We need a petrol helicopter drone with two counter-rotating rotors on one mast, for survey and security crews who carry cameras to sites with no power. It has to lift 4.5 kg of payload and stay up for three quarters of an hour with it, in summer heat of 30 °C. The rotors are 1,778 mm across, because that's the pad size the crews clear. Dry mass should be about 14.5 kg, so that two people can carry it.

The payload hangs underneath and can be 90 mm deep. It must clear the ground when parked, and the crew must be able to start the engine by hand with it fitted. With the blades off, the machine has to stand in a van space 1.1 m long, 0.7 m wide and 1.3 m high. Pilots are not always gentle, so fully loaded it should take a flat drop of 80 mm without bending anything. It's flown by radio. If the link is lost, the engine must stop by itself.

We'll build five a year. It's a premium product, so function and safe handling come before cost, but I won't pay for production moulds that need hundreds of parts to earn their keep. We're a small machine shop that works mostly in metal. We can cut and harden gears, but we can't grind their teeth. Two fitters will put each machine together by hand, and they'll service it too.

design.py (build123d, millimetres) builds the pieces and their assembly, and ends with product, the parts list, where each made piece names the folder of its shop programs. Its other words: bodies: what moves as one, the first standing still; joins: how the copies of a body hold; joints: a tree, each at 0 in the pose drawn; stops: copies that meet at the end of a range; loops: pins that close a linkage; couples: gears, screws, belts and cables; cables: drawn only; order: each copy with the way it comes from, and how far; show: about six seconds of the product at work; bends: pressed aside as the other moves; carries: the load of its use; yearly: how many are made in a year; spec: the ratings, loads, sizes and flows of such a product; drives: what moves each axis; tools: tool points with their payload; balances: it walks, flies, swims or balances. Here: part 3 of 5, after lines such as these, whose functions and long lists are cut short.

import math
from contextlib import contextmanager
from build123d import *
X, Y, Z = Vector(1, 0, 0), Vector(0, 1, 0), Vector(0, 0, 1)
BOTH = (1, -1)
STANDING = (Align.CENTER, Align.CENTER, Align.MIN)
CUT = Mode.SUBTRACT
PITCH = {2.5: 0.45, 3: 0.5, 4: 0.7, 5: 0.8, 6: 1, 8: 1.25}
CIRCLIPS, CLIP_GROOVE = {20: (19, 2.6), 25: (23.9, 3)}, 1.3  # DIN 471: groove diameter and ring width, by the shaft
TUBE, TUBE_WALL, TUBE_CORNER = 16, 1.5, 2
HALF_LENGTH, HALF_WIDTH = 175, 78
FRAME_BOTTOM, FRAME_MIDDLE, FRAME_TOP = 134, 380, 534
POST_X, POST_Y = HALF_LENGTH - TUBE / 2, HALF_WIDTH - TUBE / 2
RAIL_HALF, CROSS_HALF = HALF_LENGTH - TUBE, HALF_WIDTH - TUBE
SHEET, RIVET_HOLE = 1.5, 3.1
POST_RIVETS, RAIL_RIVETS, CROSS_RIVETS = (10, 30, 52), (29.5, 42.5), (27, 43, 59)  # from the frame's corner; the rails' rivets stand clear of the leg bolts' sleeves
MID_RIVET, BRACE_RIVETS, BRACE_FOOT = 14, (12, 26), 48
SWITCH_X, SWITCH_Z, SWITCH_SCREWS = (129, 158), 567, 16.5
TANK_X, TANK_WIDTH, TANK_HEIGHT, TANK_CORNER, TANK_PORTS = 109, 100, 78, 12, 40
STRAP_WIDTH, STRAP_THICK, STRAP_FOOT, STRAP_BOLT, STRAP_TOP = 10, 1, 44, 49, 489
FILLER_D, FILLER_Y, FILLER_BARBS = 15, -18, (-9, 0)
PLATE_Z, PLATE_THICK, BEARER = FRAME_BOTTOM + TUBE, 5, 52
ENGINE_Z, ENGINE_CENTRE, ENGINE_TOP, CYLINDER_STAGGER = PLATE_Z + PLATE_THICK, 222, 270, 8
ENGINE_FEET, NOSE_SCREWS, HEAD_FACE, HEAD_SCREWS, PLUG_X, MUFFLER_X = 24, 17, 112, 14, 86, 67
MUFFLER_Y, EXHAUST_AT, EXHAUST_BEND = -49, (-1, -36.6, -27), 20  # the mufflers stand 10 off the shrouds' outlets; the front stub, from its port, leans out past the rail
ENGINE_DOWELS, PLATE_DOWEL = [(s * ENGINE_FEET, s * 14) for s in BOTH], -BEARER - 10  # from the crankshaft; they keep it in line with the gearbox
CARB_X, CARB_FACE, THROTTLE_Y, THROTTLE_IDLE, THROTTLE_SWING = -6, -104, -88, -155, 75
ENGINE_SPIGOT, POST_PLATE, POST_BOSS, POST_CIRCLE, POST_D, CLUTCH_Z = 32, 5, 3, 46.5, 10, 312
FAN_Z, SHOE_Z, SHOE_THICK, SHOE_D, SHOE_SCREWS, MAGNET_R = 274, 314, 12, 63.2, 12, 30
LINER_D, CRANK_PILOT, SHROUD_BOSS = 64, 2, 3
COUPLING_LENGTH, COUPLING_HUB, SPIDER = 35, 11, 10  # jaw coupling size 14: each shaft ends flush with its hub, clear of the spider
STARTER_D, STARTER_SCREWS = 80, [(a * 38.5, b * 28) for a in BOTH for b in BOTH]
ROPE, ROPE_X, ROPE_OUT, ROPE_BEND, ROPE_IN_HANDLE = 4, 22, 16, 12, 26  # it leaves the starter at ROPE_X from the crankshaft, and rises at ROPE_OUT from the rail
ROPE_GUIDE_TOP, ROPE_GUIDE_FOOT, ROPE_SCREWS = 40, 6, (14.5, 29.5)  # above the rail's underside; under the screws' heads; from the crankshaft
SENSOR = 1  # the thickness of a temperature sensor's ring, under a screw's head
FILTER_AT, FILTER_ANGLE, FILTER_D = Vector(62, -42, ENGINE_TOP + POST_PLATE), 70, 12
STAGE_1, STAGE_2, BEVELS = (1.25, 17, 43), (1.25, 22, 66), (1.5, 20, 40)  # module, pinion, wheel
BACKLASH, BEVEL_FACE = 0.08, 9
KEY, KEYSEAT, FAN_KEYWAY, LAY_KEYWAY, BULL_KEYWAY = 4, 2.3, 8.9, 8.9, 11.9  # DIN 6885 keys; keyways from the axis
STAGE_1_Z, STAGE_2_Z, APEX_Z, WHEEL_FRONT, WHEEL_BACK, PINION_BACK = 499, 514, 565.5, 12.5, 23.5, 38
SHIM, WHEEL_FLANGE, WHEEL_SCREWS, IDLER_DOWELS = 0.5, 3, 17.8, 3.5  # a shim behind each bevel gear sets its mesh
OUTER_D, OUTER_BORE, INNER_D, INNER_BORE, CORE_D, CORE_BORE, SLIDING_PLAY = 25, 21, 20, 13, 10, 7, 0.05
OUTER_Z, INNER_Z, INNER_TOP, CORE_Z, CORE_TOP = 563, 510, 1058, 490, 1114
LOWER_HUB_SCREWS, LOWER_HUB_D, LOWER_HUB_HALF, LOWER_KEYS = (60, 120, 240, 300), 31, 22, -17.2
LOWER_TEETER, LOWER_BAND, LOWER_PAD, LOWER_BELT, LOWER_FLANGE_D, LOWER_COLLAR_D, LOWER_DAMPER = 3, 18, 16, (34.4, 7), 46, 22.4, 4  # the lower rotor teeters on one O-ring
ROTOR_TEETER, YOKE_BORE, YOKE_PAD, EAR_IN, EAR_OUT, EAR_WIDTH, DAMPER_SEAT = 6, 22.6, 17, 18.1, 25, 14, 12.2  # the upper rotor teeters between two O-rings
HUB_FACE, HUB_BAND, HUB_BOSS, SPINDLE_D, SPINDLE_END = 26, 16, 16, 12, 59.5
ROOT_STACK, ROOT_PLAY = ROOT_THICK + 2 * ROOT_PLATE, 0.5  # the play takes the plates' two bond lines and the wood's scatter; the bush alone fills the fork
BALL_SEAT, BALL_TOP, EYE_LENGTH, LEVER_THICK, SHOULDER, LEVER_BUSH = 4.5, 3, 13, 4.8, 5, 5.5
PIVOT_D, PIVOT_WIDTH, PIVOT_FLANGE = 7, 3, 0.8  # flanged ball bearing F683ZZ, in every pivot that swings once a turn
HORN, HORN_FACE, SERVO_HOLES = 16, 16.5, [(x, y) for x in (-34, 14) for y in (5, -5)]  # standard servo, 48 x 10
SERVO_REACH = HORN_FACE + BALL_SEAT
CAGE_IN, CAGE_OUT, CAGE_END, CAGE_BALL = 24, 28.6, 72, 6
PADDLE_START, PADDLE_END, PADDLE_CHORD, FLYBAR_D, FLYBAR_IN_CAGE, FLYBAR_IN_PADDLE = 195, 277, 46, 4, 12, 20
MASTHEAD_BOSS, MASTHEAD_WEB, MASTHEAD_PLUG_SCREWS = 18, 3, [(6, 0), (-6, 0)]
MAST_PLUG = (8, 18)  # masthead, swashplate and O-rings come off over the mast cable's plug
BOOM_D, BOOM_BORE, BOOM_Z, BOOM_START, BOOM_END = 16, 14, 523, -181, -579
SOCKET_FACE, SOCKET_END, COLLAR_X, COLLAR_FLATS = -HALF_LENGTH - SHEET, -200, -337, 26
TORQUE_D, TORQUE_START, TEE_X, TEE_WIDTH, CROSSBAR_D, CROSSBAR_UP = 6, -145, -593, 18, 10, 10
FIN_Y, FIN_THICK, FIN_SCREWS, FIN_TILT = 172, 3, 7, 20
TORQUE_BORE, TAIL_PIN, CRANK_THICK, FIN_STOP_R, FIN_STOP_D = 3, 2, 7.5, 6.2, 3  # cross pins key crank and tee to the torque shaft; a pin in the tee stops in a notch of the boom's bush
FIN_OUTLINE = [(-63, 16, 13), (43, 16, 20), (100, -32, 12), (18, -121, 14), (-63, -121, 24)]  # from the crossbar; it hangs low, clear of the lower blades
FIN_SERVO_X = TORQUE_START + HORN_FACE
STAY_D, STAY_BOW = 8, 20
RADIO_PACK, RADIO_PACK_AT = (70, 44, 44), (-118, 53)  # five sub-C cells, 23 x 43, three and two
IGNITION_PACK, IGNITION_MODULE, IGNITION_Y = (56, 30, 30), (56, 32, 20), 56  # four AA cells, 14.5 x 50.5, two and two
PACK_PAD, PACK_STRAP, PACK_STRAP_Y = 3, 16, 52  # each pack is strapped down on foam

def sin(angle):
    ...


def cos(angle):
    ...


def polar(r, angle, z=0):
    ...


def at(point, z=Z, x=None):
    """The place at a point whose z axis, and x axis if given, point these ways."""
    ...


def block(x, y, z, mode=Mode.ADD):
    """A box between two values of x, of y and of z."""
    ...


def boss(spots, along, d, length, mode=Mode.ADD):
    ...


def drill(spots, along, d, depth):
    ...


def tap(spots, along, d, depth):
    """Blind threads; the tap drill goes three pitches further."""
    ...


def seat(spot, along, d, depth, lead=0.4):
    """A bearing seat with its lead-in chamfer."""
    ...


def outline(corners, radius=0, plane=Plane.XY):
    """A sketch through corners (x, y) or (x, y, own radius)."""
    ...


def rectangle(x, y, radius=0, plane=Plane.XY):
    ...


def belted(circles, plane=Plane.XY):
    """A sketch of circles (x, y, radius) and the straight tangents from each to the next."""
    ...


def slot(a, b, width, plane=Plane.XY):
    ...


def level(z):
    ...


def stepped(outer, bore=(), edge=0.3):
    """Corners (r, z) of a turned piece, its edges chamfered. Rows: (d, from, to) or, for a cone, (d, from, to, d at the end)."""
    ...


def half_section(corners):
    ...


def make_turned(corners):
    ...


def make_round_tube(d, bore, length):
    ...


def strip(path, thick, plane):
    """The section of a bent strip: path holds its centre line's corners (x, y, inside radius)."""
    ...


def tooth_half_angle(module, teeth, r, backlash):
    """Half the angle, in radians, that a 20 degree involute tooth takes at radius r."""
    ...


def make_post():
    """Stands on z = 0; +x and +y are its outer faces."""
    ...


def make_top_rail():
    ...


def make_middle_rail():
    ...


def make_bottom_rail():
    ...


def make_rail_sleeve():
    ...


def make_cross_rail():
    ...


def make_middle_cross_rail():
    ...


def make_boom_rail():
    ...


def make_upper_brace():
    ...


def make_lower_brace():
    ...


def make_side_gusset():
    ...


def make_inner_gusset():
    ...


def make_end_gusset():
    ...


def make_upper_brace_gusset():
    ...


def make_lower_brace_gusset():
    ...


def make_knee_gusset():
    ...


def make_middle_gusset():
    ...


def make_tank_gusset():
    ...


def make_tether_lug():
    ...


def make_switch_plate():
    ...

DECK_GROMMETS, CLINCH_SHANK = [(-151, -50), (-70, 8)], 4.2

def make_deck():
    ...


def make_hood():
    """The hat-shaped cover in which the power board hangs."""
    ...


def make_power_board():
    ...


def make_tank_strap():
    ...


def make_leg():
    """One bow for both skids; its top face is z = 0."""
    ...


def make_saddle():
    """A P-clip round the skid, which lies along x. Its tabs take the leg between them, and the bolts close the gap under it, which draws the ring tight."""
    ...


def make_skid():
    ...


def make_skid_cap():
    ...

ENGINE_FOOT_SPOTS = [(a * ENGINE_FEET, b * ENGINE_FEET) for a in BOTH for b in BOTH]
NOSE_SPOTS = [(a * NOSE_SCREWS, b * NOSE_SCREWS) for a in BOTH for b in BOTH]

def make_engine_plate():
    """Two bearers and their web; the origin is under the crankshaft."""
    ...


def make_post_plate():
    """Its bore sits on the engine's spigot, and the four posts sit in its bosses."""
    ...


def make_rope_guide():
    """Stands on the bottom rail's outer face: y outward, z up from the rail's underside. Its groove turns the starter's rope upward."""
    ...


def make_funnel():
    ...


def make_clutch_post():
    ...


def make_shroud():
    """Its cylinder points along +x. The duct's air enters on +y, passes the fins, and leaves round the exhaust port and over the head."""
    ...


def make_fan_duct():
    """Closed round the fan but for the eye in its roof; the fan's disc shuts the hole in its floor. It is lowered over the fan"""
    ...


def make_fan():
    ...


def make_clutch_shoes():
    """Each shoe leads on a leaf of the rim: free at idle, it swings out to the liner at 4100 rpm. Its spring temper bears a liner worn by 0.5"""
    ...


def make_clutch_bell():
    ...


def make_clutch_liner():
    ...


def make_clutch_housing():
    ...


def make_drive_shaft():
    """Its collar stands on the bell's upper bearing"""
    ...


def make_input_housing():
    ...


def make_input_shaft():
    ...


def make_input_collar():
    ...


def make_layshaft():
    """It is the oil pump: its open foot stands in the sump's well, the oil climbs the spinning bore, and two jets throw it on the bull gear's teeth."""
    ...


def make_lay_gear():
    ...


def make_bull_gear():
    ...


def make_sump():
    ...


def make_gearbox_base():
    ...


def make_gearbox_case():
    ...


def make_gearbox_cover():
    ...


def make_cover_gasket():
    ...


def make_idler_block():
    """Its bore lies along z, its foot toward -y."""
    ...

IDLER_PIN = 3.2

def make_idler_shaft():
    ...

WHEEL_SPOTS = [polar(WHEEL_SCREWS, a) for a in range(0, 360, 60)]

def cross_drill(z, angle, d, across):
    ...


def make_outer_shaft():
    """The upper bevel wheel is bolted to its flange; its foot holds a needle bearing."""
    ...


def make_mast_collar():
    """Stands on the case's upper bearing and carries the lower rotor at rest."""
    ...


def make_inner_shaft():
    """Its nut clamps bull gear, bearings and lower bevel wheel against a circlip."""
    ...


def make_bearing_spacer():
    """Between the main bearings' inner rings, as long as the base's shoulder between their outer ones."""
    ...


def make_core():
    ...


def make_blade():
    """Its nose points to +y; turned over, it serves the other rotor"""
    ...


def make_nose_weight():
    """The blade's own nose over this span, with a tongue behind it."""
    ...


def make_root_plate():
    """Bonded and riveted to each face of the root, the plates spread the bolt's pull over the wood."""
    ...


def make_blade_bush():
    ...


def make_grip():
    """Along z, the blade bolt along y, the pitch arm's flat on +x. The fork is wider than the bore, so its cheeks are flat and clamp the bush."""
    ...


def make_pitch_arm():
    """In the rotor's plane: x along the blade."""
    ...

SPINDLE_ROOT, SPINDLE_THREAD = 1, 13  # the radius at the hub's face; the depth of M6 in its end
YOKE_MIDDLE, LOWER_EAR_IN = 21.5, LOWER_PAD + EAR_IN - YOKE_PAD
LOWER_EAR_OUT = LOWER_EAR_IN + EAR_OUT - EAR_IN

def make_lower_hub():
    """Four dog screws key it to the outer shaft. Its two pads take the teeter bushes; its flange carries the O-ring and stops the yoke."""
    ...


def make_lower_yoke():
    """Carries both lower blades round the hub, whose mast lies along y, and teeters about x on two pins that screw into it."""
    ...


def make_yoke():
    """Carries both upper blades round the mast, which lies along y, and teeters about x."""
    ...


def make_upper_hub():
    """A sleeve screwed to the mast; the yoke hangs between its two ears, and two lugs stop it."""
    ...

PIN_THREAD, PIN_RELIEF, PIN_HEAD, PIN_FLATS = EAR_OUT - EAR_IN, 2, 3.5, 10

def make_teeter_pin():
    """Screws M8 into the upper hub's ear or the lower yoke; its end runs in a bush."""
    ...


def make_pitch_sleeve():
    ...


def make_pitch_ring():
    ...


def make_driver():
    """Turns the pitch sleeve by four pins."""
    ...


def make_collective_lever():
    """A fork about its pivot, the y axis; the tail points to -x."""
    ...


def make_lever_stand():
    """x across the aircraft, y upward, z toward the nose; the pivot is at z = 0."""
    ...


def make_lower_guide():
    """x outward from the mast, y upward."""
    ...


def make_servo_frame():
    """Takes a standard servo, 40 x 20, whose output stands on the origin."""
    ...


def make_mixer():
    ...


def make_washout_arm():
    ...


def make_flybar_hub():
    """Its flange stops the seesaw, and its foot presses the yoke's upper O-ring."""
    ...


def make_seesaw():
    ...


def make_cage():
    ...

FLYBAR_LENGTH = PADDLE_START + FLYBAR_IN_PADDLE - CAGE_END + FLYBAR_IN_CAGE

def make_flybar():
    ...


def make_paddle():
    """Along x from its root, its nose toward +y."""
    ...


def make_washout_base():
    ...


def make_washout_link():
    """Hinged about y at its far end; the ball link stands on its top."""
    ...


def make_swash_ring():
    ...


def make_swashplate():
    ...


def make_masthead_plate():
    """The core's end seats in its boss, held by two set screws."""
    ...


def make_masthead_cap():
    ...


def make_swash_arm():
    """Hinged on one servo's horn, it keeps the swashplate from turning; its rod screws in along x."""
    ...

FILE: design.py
# ---------------------------------------------------------------- tail

SOCKET_BOLTS, SOCKET_LENGTH = HALF_WIDTH - CROSS_RIVETS[2], SOCKET_FACE - SOCKET_END
RAIL_OVER_BOOM = FRAME_TOP - TUBE / 2 - BOOM_Z


def make_boom_socket():
    """z toward the tail, y upward."""
    with BuildPart() as piece:
        extrude(belted([(-SOCKET_BOLTS, RAIL_OVER_BOOM, 5), (0, 0, 12), (SOCKET_BOLTS, RAIL_OVER_BOOM, 5)]), 4, dir=Z)
        boss([(0, 0, 4)], Z, 23, SOCKET_LENGTH - 4)
        seat((0, 0, SOCKET_LENGTH), -Z, BOOM_D + 0.1, BOOM_START - SOCKET_END)
        drill([(0, 0, 0)], Z, TORQUE_D + 1, SOCKET_LENGTH)
        drill([(s * SOCKET_BOLTS, RAIL_OVER_BOOM) for s in BOTH], Z, 3.4, 4)
    return piece.part


BUSH_RIM = BOOM_END - TEE_X - TEE_WIDTH / 2 - 0.1
BOOM_BUSH = stepped([(BOOM_BORE - 0.06, -10, 0), (BOOM_D, 0, BUSH_RIM)], [(TORQUE_D + 0.1, -10, BUSH_RIM)])
TORQUE_LENGTH = TORQUE_START - TEE_X + TEE_WIDTH / 2 - 0.5
STOP_NOTCH = 4  # how far the tee's pin reaches into the rim
TAIL_PINS = (CRANK_THICK / 2, TORQUE_START - TEE_X)  # along the torque shaft


def make_boom_bush():
    """y upward; the notch under its rim stops the fins at both ends of their tilt."""
    floor = level(BUSH_RIM - STOP_NOTCH - 0.2)
    with BuildPart() as piece:
        revolve(half_section(BOOM_BUSH), Axis.Z)
        with BuildSketch(floor):
            for r in (FIN_STOP_R - 0.2, BOOM_D / 2):
                SlotArc(Edge.make_circle(r, start_angle=-90 - FIN_TILT, end_angle=-90 + FIN_TILT), FIN_STOP_D)
            for s in BOTH:
                add(slot(*[tuple(polar(r, s * FIN_TILT - 90))[:2] for r in (FIN_STOP_R - 0.2, BOOM_D / 2)], FIN_STOP_D))
        extrude(amount=BUSH_RIM, mode=CUT)
    return piece.part


def make_boom_collar():
    with BuildPart() as piece:
        with BuildSketch():
            RegularPolygon(COLLAR_FLATS / 2, 6, major_radius=False)
        extrude(amount=7, both=True)
        seat((0, 0, 7), -Z, BOOM_D + 0.1, 14)
        for a, d in ((30, 3), (150, 3), (270, 4)):
            drill([polar(COLLAR_FLATS / 2, a)], -polar(1, a), d, COLLAR_FLATS / 2)
    return piece.part


def make_torque_shaft():
    """Runs inside the boom"""
    with BuildPart() as piece:
        add(make_round_tube(TORQUE_D, TORQUE_BORE, TORQUE_LENGTH))
        for z, angle in zip(TAIL_PINS, (0, 90)):
            cross_drill(z, angle, TAIL_PIN, TORQUE_D)
    return piece.part


def make_boom():
    return make_round_tube(BOOM_D, BOOM_BORE, BOOM_START - BOOM_END)


def make_crossbar():
    return make_round_tube(CROSSBAR_D, 8, 2 * (FIN_Y - 2))


def make_tee():
    """The torque shaft lies along z, the crossbar along x."""
    with BuildPart() as piece:
        extrude(rectangle((-10, 10), (-17, CROSSBAR_UP + 10), 6), TEE_WIDTH / 2, both=True)
        drill([(0, 0, TEE_WIDTH / 2)], -Z, TORQUE_D + 0.1, TEE_WIDTH)
        drill([(10, CROSSBAR_UP, 0)], -X, CROSSBAR_D + 0.1, 20)
        cross_drill(0, 0, TAIL_PIN, 20)
        drill([(0, -FIN_STOP_R, -TEE_WIDTH / 2)], Z, FIN_STOP_D, TEE_WIDTH)
    return piece.part


FIN_SPOTS = [(a * FIN_SCREWS, b * FIN_SCREWS) for a in BOTH for b in BOTH]
FIN_FLANGE = stepped([(26, 0, 4), (13, 4, 16)], [(6, 0, 2), (CROSSBAR_D + 0.1, 2, 16)])


def make_fin_flange():
    with BuildPart() as piece:
        revolve(half_section(FIN_FLANGE), Axis.Z)
        drill(FIN_SPOTS, Z, 2.5, 4)
    return piece.part


def make_fin():
    with BuildPart() as piece:
        extrude(outline(FIN_OUTLINE), FIN_THICK, dir=Z)
        drill(FIN_SPOTS, Z, 3, FIN_THICK)
    return piece.part


def make_fin_crank():
    """Joins the servo's horn to the torque shaft"""
    with BuildPart() as piece:
        extrude(belted([(0, 0, 7.5), (HORN, 0, 4)]), CRANK_THICK, dir=Z)
        drill([(0, 0)], Z, TORQUE_D + 0.1, CRANK_THICK)
        drill([(HORN, 0)], Z, 3.2, CRANK_THICK)
        drill([(-7.5, 0, TAIL_PINS[0])], X, TAIL_PIN, 15.5)
    return piece.part


def make_fin_servo_bracket():
    """x from the frame's rear rail toward the nose, z = 0 on the boom's axis"""
    reach = FIN_SERVO_X + RAIL_HALF - 2.5
    corners = [(0, -24, 0), (0, 38, 0), (reach, 38, 0), (reach, 30.5, 0), (5.5, 30.5, 3.2), (5.5, -15, 3.2), (reach, -10.5, 0), (reach, -24, 0)]
    with BuildPart() as piece:
        extrude(outline(corners), 8, both=True)
        drill([(0, 0, 0)], X, TORQUE_D + 0.1, 5.5)
        drill([(0, SOCKET_BOLTS, RAIL_OVER_BOOM)], X, 3, 5.5)
        tap([(0, -SOCKET_BOLTS, RAIL_OVER_BOOM)], X, 3, 9.5)
        tap([(reach, -u, v) for u, v in SERVO_HOLES], -X, 3, 7)
    return piece.part


STAY_FOOT = Vector(-POST_X, -HALF_WIDTH - SHEET - BALL_SEAT, FRAME_MIDDLE + MID_RIVET)
STAY_HEAD_AXIS = Vector(0, -cos(30), sin(30))
STAY_HEAD = Vector(COLLAR_X, 0, BOOM_Z) + STAY_HEAD_AXIS * (COLLAR_FLATS / 2 + BALL_SEAT)
STAY_STRAIGHT = 18
STAY_RADIUS = round(((STAY_HEAD - STAY_FOOT).length / 2 - (EYE_LENGTH + STAY_STRAIGHT) * cos(STAY_BOW / 2)) / sin(STAY_BOW / 2), 1)


def make_stay():
    """Starts at the origin along +x and bows toward +y."""
    with BuildPart() as piece:
        with BuildLine() as path:
            first = Line((0, 0), (STAY_STRAIGHT, 0))
            bow = JernArc(first @ 1, first % 1, STAY_RADIUS, STAY_BOW)
            last = Line(bow @ 1, bow @ 1 + (bow % 1) * STAY_STRAIGHT)
        with BuildSketch(Plane.YZ):
            Circle(STAY_D / 2)
        sweep(path=path.line)
        tap([(0, 0, 0)], X, 3, 8)
        tap([last @ 1], -(last % 1), 3, 8)
    return piece.part


# ---------------------------------------------------------------- standard parts

CAP_HEADS = {3: (5.5, 2.5), 4: (7, 3), 5: (8.5, 4), 6: (10, 5)}  # head diameter, key
BUTTON_HEADS = {2.5: (4.7, 1.4, 1.5), 3: (5.7, 1.65, 2), 4: (7.6, 2.2, 2.5)}  # diameter, height, key
LOCK_NUTS = {3: (5.5, 2.4, 4), 4: (7, 3.2, 5), 5: (8, 4.7, 6.2)}  # across flats, height of the hexagon, height
SHOULDER_BOLTS = {6: (10, 4.5, 3, 5, 9.5), 8: (13, 5.5, 4, 6, 11)}  # ISO 7379: head diameter and height, key, thread and its length
BEARINGS = {"688": (8, 16, 5), "608": (8, 22, 7), "6000": (10, 26, 8), "6801": (12, 21, 5), "6901": (12, 24, 6), "6804": (20, 32, 7), "6805": (25, 37, 7), "6700": (10, 15, 4), "6701": (12, 18, 4), "6706": (30, 37, 4)}


def hexagon(z, flats):
    with BuildSketch(level(z)) as sketch:
        RegularPolygon(flats / 2, 6, major_radius=False)
    return sketch.sketch

def make_cap_screw(d, length):
    head, key = CAP_HEADS[d]
    with BuildPart() as piece:
        revolve(half_section([(0, -length), (d / 2, -length), (d / 2, 0), (head / 2, 0), (head / 2, d), (0, d)]), Axis.Z)
        extrude(hexagon(d, key), 0.55 * d, dir=-Z, mode=CUT)
    return piece.part


def make_button_screw(d, length):
    head, high, key = BUTTON_HEADS[d]
    with BuildPart() as piece:
        revolve(half_section([(0, -length), (d / 2, -length), (d / 2, 0), (head / 2, 0), (0.27 * head, high), (0, high)]), Axis.Z)
        extrude(hexagon(high, key), 0.7 * high, dir=-Z, mode=CUT)
    return piece.part


def make_set_screw(d, length):
    with BuildPart() as piece:
        revolve(half_section([(0, -length), (0.38 * d, -length), (d / 2, 0.12 * d - length), (d / 2, 0), (0, 0)]), Axis.Z)
        extrude(hexagon(0, d / 2), 1.5, dir=-Z, mode=CUT)
    return piece.part


def make_shoulder_screw():
    """The shoulder's end is z = 0."""
    with BuildPart() as piece:
        revolve(half_section(stepped([(3, -4.5, 0), (3.96, 0, SHOULDER), (6, SHOULDER, SHOULDER + 2.2)], edge=0.2)), Axis.Z)
        extrude(hexagon(SHOULDER + 2.2, 2), 1.5, dir=-Z, mode=CUT)
    return piece.part


def make_shoulder_bolt(d, length):
    """The shoulder's end is z = 0."""
    head, high, key, screw, reach = SHOULDER_BOLTS[d]
    with BuildPart() as piece:
        revolve(half_section(stepped([(screw, -reach, 0), (d - 0.03, 0, length), (head, length, length + high)])), Axis.Z)
        extrude(hexagon(length + high, key), 0.6 * high, dir=-Z, mode=CUT)
    return piece.part


def make_dog_screw(d, length, dog, reach):
    """A set screw with a dog point; its top is z = 0."""
    with BuildPart() as piece:
        revolve(half_section(stepped([(dog - 0.03, -length, reach - length), (d, reach - length, 0)], edge=0.2)), Axis.Z)
        extrude(hexagon(0, d / 2), 1.5, dir=-Z, mode=CUT)
    return piece.part


def make_circlip(d):
    groove, width = CIRCLIPS[d]
    with BuildPart() as piece:
        add(make_ring(groove + 2 * width, groove, 1.2, 0))
        block((-1.5, 1.5), (0, d), (0, 1.2), CUT)
    return piece.part


def make_o_ring(bore, cord):
    with BuildPart() as piece:
        Torus((bore + cord) / 2, cord / 2)
    return piece.part


def make_band(corners, width):
    """A strap or cable tie, drawn tight round these corners (x, z, radius)."""
    with BuildPart() as piece:
        with BuildSketch(Plane.XZ):
            add(outline(corners))
            offset(amount=1)
            add(outline(corners), mode=CUT)
        extrude(amount=width / 2, both=True)
    return piece.part


def make_nut(d, flats, high, collar=0):
    with BuildPart() as piece:
        extrude(hexagon(0, flats), high, dir=Z)
        if collar:
            boss([(0, 0, 0)], Z, 0.94 * flats, collar)
        drill([(0, 0, 0)], Z, d, high + collar)
    return piece.part


def make_clinch_nut():
    return make_turned(stepped([(CLINCH_SHANK, -0.9, 0), (6.3, 0, 1.5)], [(3, -0.9, 1.5)], 0))


def make_rivet(grip=SHEET + TUBE_WALL):
    with BuildPart() as piece:
        boss([(0, 0, 0)], -Z, 3, grip)
        for z, way in ((0, Z), (-grip, -Z)):
            revolve(outline([(0, 0), (2.6, 0), (1.3, 1.7), (0, 1.7)], plane=Plane((0, 0, z), x_dir=X, z_dir=X.cross(way))), Axis.Z)
    return piece.part


def make_ring(outside, bore, width, edge=0.3):
    return make_turned(stepped([(outside, 0, width)], [(bore, 0, width)], edge))


def make_bearing_ring(size, inner):
    bore, outside, width = BEARINGS[size]
    split = bore + 0.3 * (outside - bore)
    return make_ring(split, bore, width, 0.2) if inner else make_ring(outside, split + 0.1, width, 0.2)


def make_pivot_ring(inner):
    """The flange's face is z = 0; the shields lie below the rings' faces."""
    if inner:
        return make_ring(4.2, 3, PIVOT_WIDTH, 0.1)
    bore = [(6, 0, 0.2), (4.3, 0.2, PIVOT_WIDTH - 0.2), (6, PIVOT_WIDTH - 0.2, PIVOT_WIDTH)]
    return make_turned(stepped([(8.1, 0, PIVOT_FLANGE), (PIVOT_D + 0.01, PIVOT_FLANGE, PIVOT_WIDTH)], bore, 0))


def make_key(length):
    with BuildPart() as piece:
        extrude(slot((0, 2 - length / 2), (0, length / 2 - 2), 4, Plane.YZ), 4)
        chamfer(piece.faces().sort_by(Axis.X)[-1].edges(), 0.3)
    return piece.part


def make_shaft_nut():
    with BuildPart() as piece:
        add(make_ring(28, INNER_D, STAGE_2_Z - INNER_Z))
        with PolarLocations(14, 4):
            Box(4, 4, 12, mode=CUT)
    return piece.part


# ---------------------------------------------------------------- bought units


def make_link_eye():
    """The ball's centre is the origin; the rod screws in along x."""
    with BuildPart() as piece:
        Cylinder(5, 3.2)
        boss([(3.6, 0, 0)], X, 3.2, 3)
        with Locations(at((5.4, 0, 0), X)):
            Cone(1.9, 2.5, 2, align=STANDING)
        boss([(7.4, 0, 0)], X, 5, EYE_LENGTH - 7.4)
        Sphere(3.53, mode=CUT)
        drill([(EYE_LENGTH, 0, 0)], -X, 3, 7)
    return piece.part


def make_link_ball():
    with BuildPart() as piece:
        Sphere(3.5)
        block((-4, 4), (-4, 4), (-BALL_SEAT, BALL_TOP), Mode.INTERSECT)
        boss([(0, 0, -BALL_SEAT)], Z, 4.4, BALL_SEAT + BALL_TOP)
        drill([(0, 0, -BALL_SEAT)], Z, 3.05, BALL_SEAT + BALL_TOP)
    return piece.part


def make_spherical_ring(inner):
    with BuildPart() as piece:
        if inner:
            Sphere(8)
            Box(20, 20, 9, mode=Mode.INTERSECT)
            Cylinder(CORE_D / 2 + 0.005, 9, mode=CUT)
        else:
            Cylinder(9.5, 6)
            Sphere(8.02, mode=CUT)
    return piece.part


def make_servo():
    """Its tabs lie on z = 0 and its output stands on the origin."""
    with BuildPart() as piece:
        extrude(rectangle((-30, 10), (-10, 10), 2.2, level(-27)), 37, dir=Z)
        extrude(rectangle((-37, 17), (-9, 9), 2), 2.5, dir=Z)
        extrude(belted([(-11, 0, 5), (0, 0, 7)], level(10)), 1.4, dir=Z)
        drill(SERVO_HOLES, Z, 3.4, 2.5)
        drill([(0, 0, 4)], Z, 6.06, 8)
    return piece.part


def make_servo_horn():
    with BuildPart() as piece:
        extrude(belted([(0, 0, 4.5), (HORN, 0, 3.3)], level(11.5)), HORN_FACE - 11.5, dir=Z)
        boss([(0, 0, 4.1)], Z, 6, 8)
        drill([(HORN, 0, 11.5)], Z, 3, 5)
    return piece.part


def make_bevel(teeth, mate, back, hub_d, bore):
    """The cone's apex is the origin and the gear lies above it, with a tooth on +x and its hub behind the teeth."""
    module = BEVELS[0]
    cone, reach = math.degrees(math.atan2(teeth, mate)), module * math.hypot(teeth, mate) / 2
    along, out = Vector(sin(cone), 0, cos(cone)), Vector(cos(cone), 0, -sin(cone))
    virtual, small = teeth / cos(cone), 1 - BEVEL_FACE / reach
    pitch_r = module * virtual / 2
    flank = [(pitch_r + h * module, tooth_half_angle(module, virtual, pitch_r + h * module, 0.15)) for h in (-1.6, -0.6, 0, 0.5, 0.95)]
    heel, rim = along * reach - out * 1.3 * module, along * reach - out * 3 * module
    toe = heel * small
    sections = []
    for size in (1, small):
        sides = [[(along * reach + out * (r * math.cos(a) - pitch_r) + Y * (s * r * math.sin(a))) * size for r, a in flank] for s in BOTH]
        sections.append(Wire([Edge.make_spline(sides[0]), Edge.make_line(sides[0][-1], sides[1][-1]), Edge.make_spline(sides[1][::-1]), Edge.make_line(sides[1][0], sides[0][0])]))
    tooth = Solid.make_loft(sections, ruled=True)
    with BuildPart() as piece:
        revolve(half_section([(0, toe.Z), (toe.X, toe.Z), (heel.X, heel.Z), (rim.X, rim.Z), (0, rim.Z)]), Axis.Z)
        with PolarLocations(0, teeth):
            add(tooth)
        boss([(0, 0, rim.Z - 1)], Z, hub_d, back - SHIM - rim.Z + 1)
        drill([(0, 0, 0)], Z, bore, back)
    return piece.part


def make_wheel(bore):
    with BuildPart() as piece:
        add(make_bevel(BEVELS[2], BEVELS[1], WHEEL_BACK, 40, bore + 0.02).rotate(Axis.Z, 180 / BEVELS[2]))
        drill([(0, 0, 0)], Z, 41.6, WHEEL_FRONT)
    return piece.part


def make_lower_wheel():
    with BuildPart() as piece:
        add(make_wheel(INNER_D))
        block((-BULL_KEYWAY, BULL_KEYWAY), (-KEY / 2, KEY / 2), (0, WHEEL_BACK), CUT)
    return piece.part


def make_upper_wheel():
    with BuildPart() as piece:
        add(make_wheel(OUTER_D))
        drill(WHEEL_SPOTS, Z, 3, WHEEL_BACK)
    return piece.part


def make_bevel_pinion():
    with BuildPart() as piece:
        add(make_bevel(BEVELS[1], BEVELS[2], PINION_BACK, 18, 10.02))
        cross_drill(PINION_BACK - IDLER_PIN, 0, 3, 18)
    return piece.part


def make_coupling():
    ends = (COUPLING_HUB, COUPLING_LENGTH - COUPLING_HUB)
    spider = ((COUPLING_LENGTH - SPIDER) / 2, (COUPLING_LENGTH + SPIDER) / 2)
    with BuildPart() as piece:
        revolve(half_section(stepped([(30, 0, ends[0]), (28, *ends), (30, ends[1], COUPLING_LENGTH)], [(12, 0, spider[0]), (10, *spider), (12, spider[1], COUPLING_LENGTH)], 0.5)), Axis.Z)
        for hub in ((0, ends[0]), (ends[1], COUPLING_LENGTH)):
            block((0, 7.9), (-KEY / 2, KEY / 2), hub, CUT)
    return piece.part


ENGINE_UNDER, ENGINE_OVER, CYLINDER_TOP = ENGINE_Z - ENGINE_CENTRE, ENGINE_TOP - ENGINE_CENTRE, HEAD_FACE - SHROUD_BOSS
CRANK_END, THROTTLE_LEVER = SHOE_Z + CRANK_PILOT - ENGINE_CENTRE, ENGINE_Z + SERVO_REACH + BALL_SEAT - ENGINE_CENTRE


def make_crankcase():
    with BuildPart() as piece:
        extrude(rectangle((-34, 34), (-36, 36), 12, level(-42)), ENGINE_OVER + 42, dir=Z)
        extrude(rectangle((CARB_X - 20, CARB_X + 20), (-36, 28), 6, Plane.XZ.offset(30)), 14)
        boss([(x, y, ENGINE_UNDER) for x, y in ENGINE_FOOT_SPOTS], Z, 12, 26)
        boss([(x, y, ENGINE_UNDER) for x, y in ENGINE_DOWELS], Z, 9, 26)
        boss([(0, 0, ENGINE_OVER)], Z, ENGINE_SPIGOT, 3.5)
        drill([(0, 0, -42)], Z, 20.06, 100)
        drill([(0, 0, -20)], Z, 50, 40)
        drill([(x, y, ENGINE_UNDER) for x, y in ENGINE_FOOT_SPOTS], Z, 5, 14)
        drill([(x, y, ENGINE_UNDER) for x, y in ENGINE_DOWELS], Z, 3, 6)
        drill([(x, y, ENGINE_OVER) for x, y in NOSE_SPOTS], -Z, 5, 12)
    return piece.part


def make_reed_block():
    with BuildPart() as piece:
        extrude(rectangle((-20, 20), (-36, 28), 6, Plane.XZ.offset(44)), 18)
        boss([(a * 16, -44, z) for a in BOTH for z in (-32, 24)], -Y, 9, 20)
    return piece.part


def make_crankshaft():
    shoulder = FAN_Z - ENGINE_CENTRE
    with BuildPart() as piece:
        revolve(half_section(stepped([(20, -44, -19.9), (48, -19.9, 19.9), (20, 19.9, shoulder), (13.97, shoulder, CRANK_END)])), Axis.Z)
        boss([(0, 0, -43)], -Z, 32, 21)  # the starter's cup
        drill([(0, 0, -46)], -Z, 28, 18)
        block((5, 8.7), (-1.99, 1.99), (shoulder + 6, shoulder + 26))
        drill([(0, 0, CRANK_END)], -Z, 6, 18)
    return piece.part


def make_cylinder():
    with BuildPart() as piece:
        boss([(34, 0, 0)], X, 42, CYLINDER_TOP - 34)
        for k in range(14):
            extrude(rectangle((-33, 33), (-31, 31), 15, Plane.YZ.offset(40 + 4.5 * k)), 1.4)
        drill([(PLUG_X, 0, -28)], -Z, 18, 4)
        block((MUFFLER_X - 13, MUFFLER_X + 13), (MUFFLER_Y, 0), (-10, 10))
        boss([(PLUG_X, 0, 0)], -Z, 18, 28)
        drill([(PLUG_X, 0, -28)], Z, 10, 11)
        drill([(CYLINDER_TOP, s * HEAD_SCREWS, 0) for s in BOTH], -X, 4, 10)
    return piece.part


def make_muffler():
    """The origin is on its port."""
    with BuildPart() as piece:
        block((-31, 31), (-52, 0), (-27, 35))
        fillet(piece.edges(), 10)
        for z in (-8, 4, 16):
            extrude(slot((1, z - 6), (17, z + 6), 5, Plane.XZ.offset(50.5)), 2, mode=CUT)
        bolts = [(-13, -47, z) for z in (-2, 16)]  # its two screws lie in wells
        drill(bolts, -Y, 12, 5)
        boss(bolts, -Y, 8.5, 4)
        extrude(rectangle((-32.5, 32.5), (-28.5, 36.5), 11, Plane.XZ.offset(24)), 2)
    return piece.part


def make_exhaust_stub():
    """Leaves its muffler's underside, and leans outward."""
    with BuildPart() as piece:
        with BuildLine(Plane(origin=(0, 0, 0), x_dir=-Z, z_dir=-X)) as path:
            bend = JernArc((0, 0), (1, 0), 25, EXHAUST_BEND)
            Line(bend @ 1, bend @ 1 + (bend % 1) * 10)
        with BuildSketch():
            Circle(10.5)
            Circle(8.5, mode=CUT)
        sweep(path=path.line)
        with Locations(at(path.line @ 1, -(path.line % 1))):  # the bead at its mouth
            Cylinder(11.5, 3, align=STANDING)
            Cylinder(8.5, 3, align=STANDING, mode=CUT)
    return piece.part


def make_exhaust_elbow():
    """Leaves its muffler's rear face along -x, and turns down and outward."""
    with BuildPart() as piece:
        with BuildLine(Plane(origin=(0, 0, 0), x_dir=-X, z_dir=(0, -0.8, 0.6))) as path:
            JernArc((0, 0), (1, 0), 14, 90)
            Line((14, 14), (14, 34))
        with BuildSketch(Plane.YZ):
            Circle(10.5)
            Circle(8.5, mode=CUT)
        sweep(path=path.line)
    return piece.part


def make_starter():
    """Hangs under z = 0."""
    with BuildPart() as piece:
        revolve(half_section(stepped([(STARTER_D - 12, -28, -22, STARTER_D), (STARTER_D, -22, 0)])), Axis.Z)
        for spot in STARTER_SCREWS:
            extrude(slot((0, 0), spot, 10), 3, dir=-Z)
        drill([(0, 0, 0)], -Z, STARTER_D - 2.5, 6)
        boss([(0, 0, -6)], Z, 24, 22)
        drill(STARTER_SCREWS, -Z, 4.5, 3)
        boss([(ROPE_X, 0, -22)], Y, 10, 46)
        out, end = HALF_WIDTH + ROPE_OUT, FRAME_BOTTOM + ROPE_GUIDE_TOP + ROPE_IN_HANDLE - PLATE_Z
        extrude(strip([(40, -22), (out, -22, ROPE_BEND), (out, end)], ROPE, Plane.YZ.offset(ROPE_X)), ROPE / 2, both=True)  # the rope
    return piece.part


def make_starter_handle():
    """Its stem holds the rope's end and rests on the guide, which leaves room for the fingers."""
    with BuildPart() as piece:
        boss([(0, 0, 0)], Z, 12, 26)
        boss([(-30, 0, 26)], X, 12, 60)
        half = ROPE / 2 + 0.05
        extrude(rectangle((-half, half), (-half, half)), 40, dir=Z, mode=CUT)
        drill([(0, 0, 40)], -Z, 9, 40 - ROPE_IN_HANDLE)  # for the rope's knot
    return piece.part


def make_carburettor():
    with BuildPart() as piece:
        extrude(rectangle((-15, 15), (-18, 16), 4, Plane.XZ.offset(62)), -CARB_FACE - 62)
        block((-19, 19), (-95, -68), (-12, 12))
        boss([(0, THROTTLE_Y, THROTTLE_LEVER + 5.2)], Z, 12, 22)
        boss([(s * 8, -72, 16) for s in BOTH], Z, 5, 9)
        drill([(0, THROTTLE_Y, THROTTLE_LEVER)], Z, 5.06, 70)
        drill([(0, CARB_FACE, 0)], Y, 22, 9)
        drill([(0, CARB_FACE, 0)], Y, 18, 40)
    return piece.part


def make_throttle():
    with BuildPart() as piece:
        extrude(belted([(0, 0, 5), (HORN, 0, 3.5)]), 5, dir=Z)
        boss([(0, 0, 0)], Z, 5, 16.1 - THROTTLE_LEVER)
        boss([(0, 0, 16.1 - THROTTLE_LEVER)], Z, 9, 2)
        drill([(HORN, 0, 0)], Z, 3, 5)
    return piece.part


TANK_PAD = POST_Y - STRAP_WIDTH / 2 - 0.1


def make_tank():
    half = TANK_WIDTH / 2
    across = lambda y, x, z, r: rectangle((-x, x), z, r, Plane.XZ.offset(-y))
    full = (half, (0, TANK_HEIGHT), TANK_CORNER)
    with BuildPart() as piece:
        extrude(across(100, *full), 176)
        fillet(piece.faces().sort_by(Axis.Y)[-1].edges(), 10)
        loft([across(-76, *full), across(-83, half - 2, (1.5, 75), 14), across(-88, half - 8, (6, 68), 16)])
        loft([across(-76, half - 0.5, (0.5, 42), TANK_CORNER), across(-92, half - 3, (2, 37), 13), across(-101, half - 12, (8, 30), 9)])
        boss([(0, -86, 52)], -Y, 26, 7)
        drill([(a * 4, -93, 52 + b * 4) for a, b in ((-1, -1), (1, -1), (0, 1))], Y, 3, 2)
        extrude(rectangle((-36, 36), (-TANK_PAD, TANK_PAD), 6, level(TANK_HEIGHT)), 1.2, dir=Z)  # locates it between its straps
        extrude(across(90, half - 1.2, (1.2, TANK_HEIGHT - 1.2), TANK_CORNER - 1.2), 166, mode=CUT)
        drill([(0, s * TANK_PORTS, TANK_HEIGHT + 1.2) for s in BOTH], -Z, 5, 3)
    return piece.part


def make_case(length, width, height, sockets=0):
    """A bought electronic unit or battery pack, standing on z = 0, with lead sockets in its top."""
    with BuildPart() as piece:
        block((-length / 2, length / 2), (-width / 2, width / 2), (0, height))
        fillet(piece.edges().filter_by(Axis.Z), 3)
        chamfer(piece.faces().sort_by(Axis.Z)[-1].edges(), 1)
        for k in range(sockets):
            block((3.2 * k - 1.6 * sockets, 3.2 * k - 1.6 * sockets + 2.6), (width / 2 - 11, width / 2 - 3), (height - 5, height), CUT)
    return piece.part


def make_masthead_plug():
    with BuildPart() as piece:
        add(make_case(18, 14, 8))
        drill(MASTHEAD_PLUG_SCREWS, Z, 3, 6)
    return piece.part


def make_pad(length, width):
    """A third thicker than it sits."""
    with BuildPart() as piece:
        block((-length / 2, length / 2), (-width / 2, width / 2), (0, PACK_PAD + 1))
    return piece.part


def make_pack_strap(length, under, over):
    return make_band([(-length / 2, -under, 1), (length / 2, -under, 1), (length / 2, over, 1), (-length / 2, over, 1)], PACK_STRAP)


def make_stop_button():
    with BuildPart() as piece:
        extrude(outline([(-TUBE / 2, 0, 0), (TUBE / 2, 0, 0), (TUBE / 2, 3, 2), (-TUBE / 2, 3, 2)], plane=Plane.YZ), 18, both=True)
        revolve(half_section(stepped([(15, 0, 8), (18, 8, 17)], edge=2)), Axis.Z)
    return piece.part


def make_filler_valve():
    """Lies along y on z = 0, its cap toward -y and its two barbs toward -x."""
    middle = Z * FILLER_D / 2
    with BuildPart() as piece:
        boss([middle - Y * 14], Y, FILLER_D, 28)
        boss([middle - Y * 14], -Y, 12, 5)
        boss([middle + Y * y for y in FILLER_BARBS], -X, 4.5, FILLER_D)
    return piece.part


def make_switch():
    with BuildPart() as piece:
        extrude(rectangle((-11, 11), (-20, 20), 1.5), 2.5, dir=Z)
        block((-8, 8), (-12, 12), (-17, 0))
        block((-5, 5), (-1, 11), (1, 2.5), CUT)
        block((-4, 4), (5, 10), (1, 5.5))
        drill([(0, -7, 2.5)], -Z, 5.5, 6)
        drill([(0, s * SWITCH_SCREWS, 0) for s in BOTH], Z, 2.8, 2.5)
    return piece.part


def make_spacer(length):
    with BuildPart() as piece:
        extrude(hexagon(0, 5), length, dir=Z)
        drill([(0, 0, 0)], Z, 3, length)
    return piece.part


def make_filter_clip():
    """A P-clip round the filter, which lies along x above z = 0, its tab toward +y on z = 0."""
    with BuildPart() as piece:
        boss([(-5, 0, FILTER_D / 2 + 1)], X, FILTER_D + 2, 10)
        block((-5, 5), (0, 17), (0, 2))
        drill([(-5, 0, FILTER_D / 2 + 1)], X, FILTER_D, 10)
        drill([(0, 12, 0)], Z, 3.4, 2)
    return piece.part


# ---------------------------------------------------------------- parts list

AL, AL_STRONG, AL_SHEET = "aluminium 6061-T6", "aluminium 7075-T6", "aluminium 5052-H32"
GEAR_STEEL, SHAFT_STEEL = "case-hardening steel 16MnCr5", "alloy steel 42CrMo4"
MAKERS, PIECES = {}, {}


def thread(d, start, end, male=False, pitch=None):
    return {"male": male, "d": d, "pitch": pitch or PITCH[d], "from": tuple(Vector(start)), "to": tuple(Vector(end))}


def made(name, maker, material=AL, finish="aluminium", **more):
    MAKERS[name], PIECES[name] = maker, {"folder": name.lower().replace(" ", "_"), "material": material, "finish": finish, **more}


def bought(name, maker, sold_as, finish=None, **more):
    MAKERS[name], PIECES[name] = maker, {"bought": sold_as, **({"finish": finish} if finish else {}), **more}
    return name


made("Post", make_post)
made("Top rail", make_top_rail)
made("Middle rail", make_middle_rail)
made("Bottom rail", make_bottom_rail)
made("Cross rail", make_cross_rail)
made("Middle cross rail", make_middle_cross_rail)
made("Boom rail", make_boom_rail)
made("Rail sleeve", make_rail_sleeve, AL_STRONG)
made("Upper brace", make_upper_brace)
made("Lower brace", make_lower_brace)
made("Side gusset", make_side_gusset)
made("Inner gusset", make_inner_gusset)
made("End gusset", make_end_gusset)
made("Upper brace gusset", make_upper_brace_gusset)
made("Lower brace gusset", make_lower_brace_gusset)
made("Knee gusset", make_knee_gusset)
made("Middle gusset", make_middle_gusset)
made("Tank gusset", make_tank_gusset)
made("Switch plate", make_switch_plate)
made("Tether lug", make_tether_lug)
made("Deck", make_deck)
made("Hood", make_hood, AL_SHEET)
made("Power board", make_power_board, "FR4", "green plastic")
made("Tank strap", make_tank_strap, AL_SHEET, "#3a3a3a paint")
made("Leg", make_leg, AL_STRONG)
made("Saddle", make_saddle, AL_SHEET)
made("Skid", make_skid)
made("Skid cap", make_skid_cap, "acetal (POM)", "black plastic")
made("Rope guide", make_rope_guide, "acetal (POM)", "black plastic")
made("Engine plate", make_engine_plate)
made("Post plate", make_post_plate)
made("Clutch post", make_clutch_post)
made("Funnel", make_funnel, threads=[thread(22, (0, 0, -7), (0, 0, -2), True, 1)])
made("Shroud", make_shroud, "aluminium A356", "#62a8dc paint")
made("Fan", make_fan)
made("Fan duct", make_fan_duct, "PA12", "#8e8e8e plastic")
made("Clutch shoes", make_clutch_shoes, SHAFT_STEEL, "steel")
made("Clutch liner", make_clutch_liner, "phenolic laminate", "brown plastic")
made("Clutch bell", make_clutch_bell, GEAR_STEEL, "steel")
made("Clutch housing", make_clutch_housing)
made("Drive shaft", make_drive_shaft, GEAR_STEEL, "steel")
made("Input housing", make_input_housing)
made("Input shaft", make_input_shaft, GEAR_STEEL, "steel")
made("Input collar", make_input_collar)
made("Layshaft", make_layshaft, GEAR_STEEL, "steel")
made("Lay gear", make_lay_gear, GEAR_STEEL, "steel")
made("Bull gear", make_bull_gear, GEAR_STEEL, "steel")
made("Sump", make_sump)
made("Gearbox base", make_gearbox_base)
made("Gearbox case", make_gearbox_case)
made("Gearbox cover", make_gearbox_cover)
made("Cover gasket", make_cover_gasket, "rubber NBR", "black rubber")
made("Idler block", make_idler_block)
made("Idler shaft", make_idler_shaft, SHAFT_STEEL, "steel")
made("Outer shaft", make_outer_shaft, SHAFT_STEEL, "steel")
made("Mast collar", make_mast_collar, AL_STRONG)
made("Bearing spacer", make_bearing_spacer, "steel C45", "steel")
made("Inner shaft", make_inner_shaft, SHAFT_STEEL, "steel", threads=[thread(INNER_D, (0, 0, 0), (0, 0, 4.5), True, 1)])
made("Core", make_core, "stainless steel 304", "stainless steel")
made("Blade", make_blade, "maple", "white paint")
made("Nose weight", make_nose_weight, "brass C360", "white paint")
made("Root plate", make_root_plate)
made("Blade bush", make_blade_bush, "brass C360", "brass")
made("Grip", make_grip, AL_STRONG)
made("Pitch arm", make_pitch_arm, AL_STRONG)
made("Lower hub", make_lower_hub, AL_STRONG)
made("Lower yoke", make_lower_yoke, SHAFT_STEEL, "steel", threads=[thread(8, (s * LOWER_EAR_OUT, 0, 0), (s * LOWER_EAR_IN, 0, 0)) for s in BOTH])
made("Yoke", make_yoke, SHAFT_STEEL, "steel")
made("Teeter pin", make_teeter_pin, SHAFT_STEEL, "steel", threads=[thread(8, (0, 0, -PIN_THREAD), (0, 0, -PIN_RELIEF), True)])
made("Upper hub", make_upper_hub, AL_STRONG, threads=[thread(8, (0, s * EAR_OUT, 0), (0, s * EAR_IN, 0)) for s in BOTH])
made("Pitch sleeve", make_pitch_sleeve, AL_STRONG)
made("Pitch ring", make_pitch_ring, AL_STRONG)
made("Driver", make_driver, AL_STRONG)
made("Collective lever", make_collective_lever, AL_STRONG)
made("Lever stand", make_lever_stand)
made("Lower guide", make_lower_guide)
made("Servo frame", make_servo_frame)
made("Mixer", make_mixer, AL_STRONG)
made("Flybar hub", make_flybar_hub, AL_STRONG)
made("Seesaw", make_seesaw, AL_STRONG)
made("Cage", make_cage, AL_STRONG, threads=[thread(FLYBAR_D, (0, s * CAGE_END, 0), (0, s * (CAGE_END - FLYBAR_IN_CAGE), 0)) for s in BOTH])
made("Flybar", make_flybar, "steel C45", "blackened steel", threads=[thread(FLYBAR_D, (0, 0, 0), (0, 0, FLYBAR_IN_CAGE), True), thread(FLYBAR_D, (0, 0, FLYBAR_LENGTH), (0, 0, FLYBAR_LENGTH - FLYBAR_IN_PADDLE), True)])
made("Paddle", make_paddle, "PA12", "#8e8e8e plastic")
made("Washout base", make_washout_base, "phosphor bronze", "bronze")
made("Washout arm", make_washout_arm, AL_STRONG)
made("Washout link", make_washout_link, AL_STRONG)
made("Swash ring", make_swash_ring, AL_STRONG)
made("Swashplate", make_swashplate, AL_STRONG)
made("Masthead plate", make_masthead_plate)
made("Masthead cap", make_masthead_cap)
made("Swash arm", make_swash_arm, AL_STRONG)
made("Boom", make_boom)
made("Boom socket", make_boom_socket)
made("Boom bush", make_boom_bush, "phosphor bronze", "bronze")
made("Boom collar", make_boom_collar)
made("Stay", make_stay)
made("Torque shaft", make_torque_shaft, "stainless steel 304", "stainless steel")
made("Tee", make_tee)
made("Crossbar", make_crossbar)
made("Fin flange", make_fin_flange)
made("Fin", make_fin, "plywood", "#d9a868 paint")
made("Fin crank", make_fin_crank)
made("Fin servo bracket", make_fin_servo_bracket)

ENGINE = "two-stroke boxer twin petrol motor 70 cm3 5.6 kW with carburettor and mufflers"
ENGINE_HEAT = {"Muffler": 250, "Exhaust stub": 250, "Exhaust elbow": 250, "Cylinder": 180, "Crankcase": 70, "Crankshaft": 70, "Reed block": 50, "Carburettor": 40, "Throttle": 40}
TANK = "petrol tank 1.3 l with stopper, weighted pickup and two sealed hose barbs"
SERVO, BALL_LINK = "digital servo 6 V 2.5 N m with aluminium horn", "ball link M3 with 7 mm standoff ball"
bought("Crankcase", make_crankcase, ENGINE, "aluminium", material="aluminium", grams=690, threads=[thread(5, (x, y, z), (x, y, z + deep)) for spots, z, deep in ((ENGINE_FOOT_SPOTS, ENGINE_UNDER, 14), (NOSE_SPOTS, ENGINE_OVER, -12)) for x, y in spots])
bought("Reed block", make_reed_block, ENGINE, "#7c2418 paint", material="aluminium", grams=70)
bought("Crankshaft", make_crankshaft, ENGINE, "steel", material="steel", grams=520, threads=[thread(6, (0, 0, CRANK_END), (0, 0, CRANK_END - 18))])
bought("Cylinder", make_cylinder, ENGINE, "aluminium", material="aluminium", grams=400, threads=[thread(4, (CYLINDER_TOP, s * HEAD_SCREWS, 0), (CYLINDER_TOP - 10, s * HEAD_SCREWS, 0)) for s in BOTH] + [thread(10, (PLUG_X, 0, -28), (PLUG_X, 0, -17), pitch=1)])
bought("Muffler", make_muffler, ENGINE, "#2b2b2b paint", material="steel", grams=190)
bought("Exhaust stub", make_exhaust_stub, ENGINE, "stainless steel", material="steel", grams=15)
bought("Exhaust elbow", make_exhaust_elbow, ENGINE, "#2b2b2b paint", material="steel", grams=25)
STARTER = "recoil starter with lengthened rope and T-handle"
bought("Starter", make_starter, STARTER, "black plastic", material="PA6-GF30", grams=150)
bought("Starter handle", make_starter_handle, STARTER, "black plastic", material="PA6-GF30", grams=20)
bought("Temperature sensor", lambda: make_ring(8.5, 4.3, SENSOR, 0), "ring thermocouple M4, 300 °C, with lead", "copper", material="copper", grams=0.4)
bought("Carburettor", make_carburettor, ENGINE, "aluminium", material="aluminium", grams=130, threads=[thread(22, (0, CARB_FACE + 2, 0), (0, CARB_FACE + 9, 0), pitch=1)])
bought("Throttle", make_throttle, ENGINE, "aluminium", material="steel", grams=12, threads=[thread(3, (HORN, 0, 0), (HORN, 0, 5))])
bought("Spark plug", lambda: make_turned(stepped([(10, -9, 0), (14, 0, 9), (13, 9, 24), (16, 24, 29)], edge=1)), "spark plug CM-6 with shielded cap", "steel", material="steel", grams=28, threads=[thread(10, (0, 0, 0), (0, 0, -9), True, 1)])
bought("Freewheel", lambda: make_ring(20.02, 11.98, 11), "sprag freewheel insert 12 x 20 x 11, 32 N m, 12500 rpm", "steel", material="steel", grams=12)
bought("Coupling", make_coupling, "jaw coupling size 14, spider 64 Shore D, keyed clamp hubs 12 x 12, 16 N m, 32 N m peak", "#202020 paint", material="aluminium", grams=50)
bought("Magnet", lambda: make_round_tube(4, 0, 2), "MAGNET 4x2")
bought("Speed pickup", lambda: make_turned(stepped([(6, 0, 10)])), "Hall speed sensor M6, 5 V", "black plastic", material="plastic", grams=1, threads=[thread(6, (0, 0, 0), (0, 0, 10), True)])
bought("Fuel filter", lambda: make_turned(stepped([(5, -38, -30), (FILTER_D, -30, 30), (5, 30, 38)], [(3, -38, 38)], 1)), "in-line petrol filter 12 x 60", "#e4dcd4 plastic", material="PA6", grams=10)
bought("Filter clip", make_filter_clip, "P-clip 12 mm", "#e4dcd4 plastic", material="PA6", grams=2)
bought("Tank", make_tank, TANK, "#e9ecee plastic", material="HDPE", grams=135)
bought("Tank fitting", lambda: make_turned(stepped([(5, -2, 0), (8, 0, 5), (4.5, 5, 14)], [(2.5, -2, 14)])), TANK, "brass", material="brass", grams=4)

bought("Filler valve", make_filler_valve, "petrol filler valve with cap and two hose barbs", "#e4dcd4 plastic", material="PA6", grams=10)
bought("Breather", lambda: make_turned(stepped([(5, -5, 0), (8, 0, 4)], [(2, -5, 4)], 0.5)), "sintered breather M5", "brass", material="brass", grams=2, threads=[thread(5, (0, 0, 0), (0, 0, -5), True)])
WHEEL = "stock bevel gear module 1.5, 40 teeth, teeth hardened, its soft hub shortened and "
bought("Lower bevel wheel", make_lower_wheel, WHEEL + "bored 20 with two keyways", "steel", material="steel", grams=140)
bought("Upper bevel wheel", make_upper_wheel, WHEEL + "bored 25 with six M3", "steel", material="steel", grams=125, threads=[thread(3, spot + Z * WHEEL_FRONT, spot + Z * (WHEEL_BACK - SHIM)) for spot in WHEEL_SPOTS])
bought("Bevel pinion", make_bevel_pinion, "stock bevel gear module 1.5, 20 teeth, hardened, bored 10", "steel", material="steel", grams=42)
bought("Shaft nut", make_shaft_nut, "slotted lock nut M20x1, thin", "steel", material="steel", grams=9, threads=[thread(INNER_D, (0, 0, 0), (0, 0, 4), pitch=1)])
bought("Clinch nut", make_clinch_nut, "CLINCH M3")
bought("Nut M2.5", lambda: make_nut(2.5, 5, 2), "ISO4032 M2.5")
bought("Dog screw", lambda: make_dog_screw(5, 12, 3.5, 2.5), "set screw with dog point ISO 4028 M5x12", "blackened steel", material="steel", grams=1.4, threads=[thread(5, (0, 0, 0), (0, 0, -9.5), True)])
bought("Dog set screw", lambda: make_dog_screw(4, 6, 2.5, 1.25), "set screw with dog point ISO 4028 M4x6", "blackened steel", material="steel", grams=0.4, threads=[thread(4, (0, 0, 0), (0, 0, -4.75), True)])
bought("Oil seal", lambda: make_ring(22.2, 12.02, 5), "radial lip seal 12 x 22 x 5, FKM", "black rubber", material="rubber FKM", grams=3)
bought("Sealing washer", lambda: make_ring(9, 5.2, 1, 0), "copper sealing washer DIN 7603, 5 x 9 x 1", "copper", material="copper", grams=0.4)
bought("Needle bearing", lambda: make_ring(26, INNER_D + 0.04, 10), "needle bearing HK2010", "steel", material="steel", grams=12)
THRUST_BEARING = "needle thrust bearing AXK0821 between two LS0821 washers, 19 kN static"
bought("Grip bearing", lambda: make_ring(16, SPINDLE_D + 0.03, 10), "needle bearing HK1210, 6.2 kN static", "steel", material="steel", grams=4.6)
bought("Grip washer", lambda: make_ring(20, SPINDLE_D + 2 * SPINDLE_ROOT, 0.8, 0), "PTFE washer 14 x 20 x 0.8", "white plastic", material="PTFE", grams=0.3)
bought("Thrust race", lambda: make_ring(21, 8.1, 4.75), THRUST_BEARING, "steel", material="steel", grams=8)
bought("Thrust washer", lambda: make_ring(20.9, 8, 2.75), THRUST_BEARING, "steel", material="steel", grams=6)
bought("Teeter bush", lambda: make_turned(stepped([(8.02, -3, 0), (12, 0, 1)], [(6.02, -3, 1)], 0.2)), "PTFE-lined flanged bush 6 x 8 x 4", "steel", material="steel", grams=1)
bought("Sleeve bush", lambda: make_ring(28.03, OUTER_D, 20), "PTFE-lined bush 25 x 28 x 20", "steel", material="steel", grams=18)
bought("Lever bush", lambda: make_ring(LEVER_BUSH + 0.02, 4, 4, 0.1), "PTFE-lined bush 4 x 5.5 x 4", "steel", material="steel", grams=0.3)
bought("Damper", lambda: make_o_ring(INNER_D, 5), "ORING 20x5")
bought("Lower damper", lambda: make_o_ring(LOWER_HUB_D, LOWER_DAMPER), f"ORING {LOWER_HUB_D}x{LOWER_DAMPER}")
bought("Core seal", lambda: make_o_ring(8, 1), "ORING 8x1")
bought("Washer M4", lambda: make_ring(9, 4.3, 0.8, 0), "ISO7089 M4")
bought("Threaded insert", lambda: make_ring(5.64, FLYBAR_D, 8, 0), "knurled heat-set insert M4 x 8", "brass", material="brass", grams=0.8, threads=[thread(FLYBAR_D, (0, 0, 0), (0, 0, 8))])
bought("Washer M6", lambda: make_ring(12, 6.4, 1.6, 0), "ISO7089 M6")
bought("Swash ball", lambda: make_spherical_ring(True), "spherical plain bearing GE10C", "steel", material="steel", grams=6)
bought("Swash ball seat", lambda: make_spherical_ring(False), "spherical plain bearing GE10C", "steel", material="steel", grams=6)
bought("Link eye", make_link_eye, BALL_LINK, "steel", material="steel", grams=1.8, threads=[thread(3, (EYE_LENGTH, 0, 0), (EYE_LENGTH - 7, 0, 0))])
bought("Link ball", make_link_ball, BALL_LINK, "steel", material="steel", grams=1.1)
bought("Shoulder screw", make_shoulder_screw, "shoulder screw 4 x 5, M3", "stainless steel", material="stainless steel", grams=1.2, threads=[thread(3, (0, 0, 0), (0, 0, -4.5), True)])
bought("Servo", make_servo, SERVO, "black plastic", material="plastic", grams=56)
bought("Servo horn", make_servo_horn, SERVO, "aluminium", material="aluminium", grams=6, threads=[thread(3, (HORN, 0, HORN_FACE), (HORN, 0, 11.5))])
bought("Switch", make_switch, "slide switch 20 A with charge jack", "#2c2c28 plastic", material="plastic", grams=22)
bought("Stop button", make_stop_button, "latching stop button 2 A on a tie base", "#c0201c plastic", material="plastic", grams=10)
bought("Receiver", lambda: make_case(40, 26, 14, 9), "radio receiver 9 channels, one of them a switched output, with telemetry and three temperature inputs, 6 V", "black plastic", material="plastic", grams=22)
bought("Gyro", lambda: make_case(26, 26, 16, 2), "yaw gyro 6 V with two outputs", "black plastic", material="plastic", grams=24)
bought("Radio battery", lambda: make_case(*RADIO_PACK), "battery pack, 5 NiMH sub-C cells, 6 V 3.3 Ah, with 20 A fuse and lead", "black plastic", material="plastic", grams=300)
bought("Ignition battery", lambda: make_case(*IGNITION_PACK), "battery pack, 4 NiMH AA cells, 4.8 V 2 Ah, with 3 A fuse and lead", "black plastic", material="plastic", grams=115)
bought("Ignition module", lambda: make_case(*IGNITION_MODULE), "twin CDI ignition 4.8 V", "aluminium", material="aluminium", grams=150)
JUNCTION = "keyed servo junction, round five-pole plug to three sockets, 10 A"
bought("Masthead plug", make_masthead_plug, JUNCTION, "black plastic", material="plastic", grams=5, threads=[thread(3, (x, y, 0), (x, y, 6)) for x, y in MASTHEAD_PLUG_SCREWS])
bought("Mast plug", lambda: make_turned(stepped([(MAST_PLUG[0], 0, MAST_PLUG[1] - 6), (MAST_PLUG[0], MAST_PLUG[1] - 6, MAST_PLUG[1], 5.5)])), JUNCTION, "black plastic", material="plastic", grams=2)
bought("Pack pad", lambda: make_pad(54, 24), "self-adhesive foam pad 54 x 24 x 4", "black rubber", material="foam", grams=0.6)
BAND = {"finish": "black plastic", "material": "PA6", "flexible": True}
bought("Radio strap", lambda: make_pack_strap(RADIO_PACK[0], SHEET, PACK_PAD + RADIO_PACK[2]), "cinch strap 16 x 300", grams=4, **BAND)
bought("Ignition strap", lambda: make_pack_strap(IGNITION_MODULE[0], PLATE_THICK, PACK_PAD + IGNITION_MODULE[2] + IGNITION_PACK[2]), "cinch strap 16 x 300", grams=4, **BAND)
TIE_FOOT = [(-TUBE / 2, -TUBE, TUBE_CORNER), (TUBE / 2, -TUBE, TUBE_CORNER)]
bought("Button tie", lambda: make_band(TIE_FOOT + [(TUBE / 2, 3, 2), (-TUBE / 2, 3, 2)], 4.8), "cable tie 4.8 x 120", grams=0.5, **BAND)
bought("Filler tie", lambda: make_band(TIE_FOOT + [(TUBE / 2, FILLER_D, FILLER_D / 2), (-TUBE / 2, FILLER_D, FILLER_D / 2)], 4.8), "cable tie 4.8 x 160", grams=0.7, **BAND)
bought("Cable bush", lambda: make_ring(CORE_BORE + 0.1, 5, 6, 0.4), "nylon cable bush 5 x 7 x 6", "black plastic", material="PA6", grams=0.1)
bought("Grommet", lambda: make_turned(stepped([(14, -1.5, 0), (10, 0, SHEET), (14, SHEET, 3)], [(8, -1.5, 3)])), "rubber grommet 8 x 10", "black rubber", material="rubber", grams=0.5)
bought("Rivet", make_rivet, "RIVET 3x3")
bought("Root rivet", lambda: make_rivet(ROOT_STACK), f"RIVET 3x{ROOT_STACK}")
bought("Strap rivet", lambda: make_rivet(STRAP_THICK + TUBE_WALL), "RIVET 3x2.5")


def cap_screw(d, length):
    return bought(f"Screw M{d}x{length}", lambda: make_cap_screw(d, length), f"ISO4762 M{d}x{length}", "zinc steel")


def button_screw(d, length):
    return bought(f"Button screw M{d}x{length}", lambda: make_button_screw(d, length), f"ISO7380 M{d}x{length}")


def set_screw(d, length):
    return bought(f"Set screw M{d}x{length}", lambda: make_set_screw(d, length), f"ISO4026 M{d}x{length}")
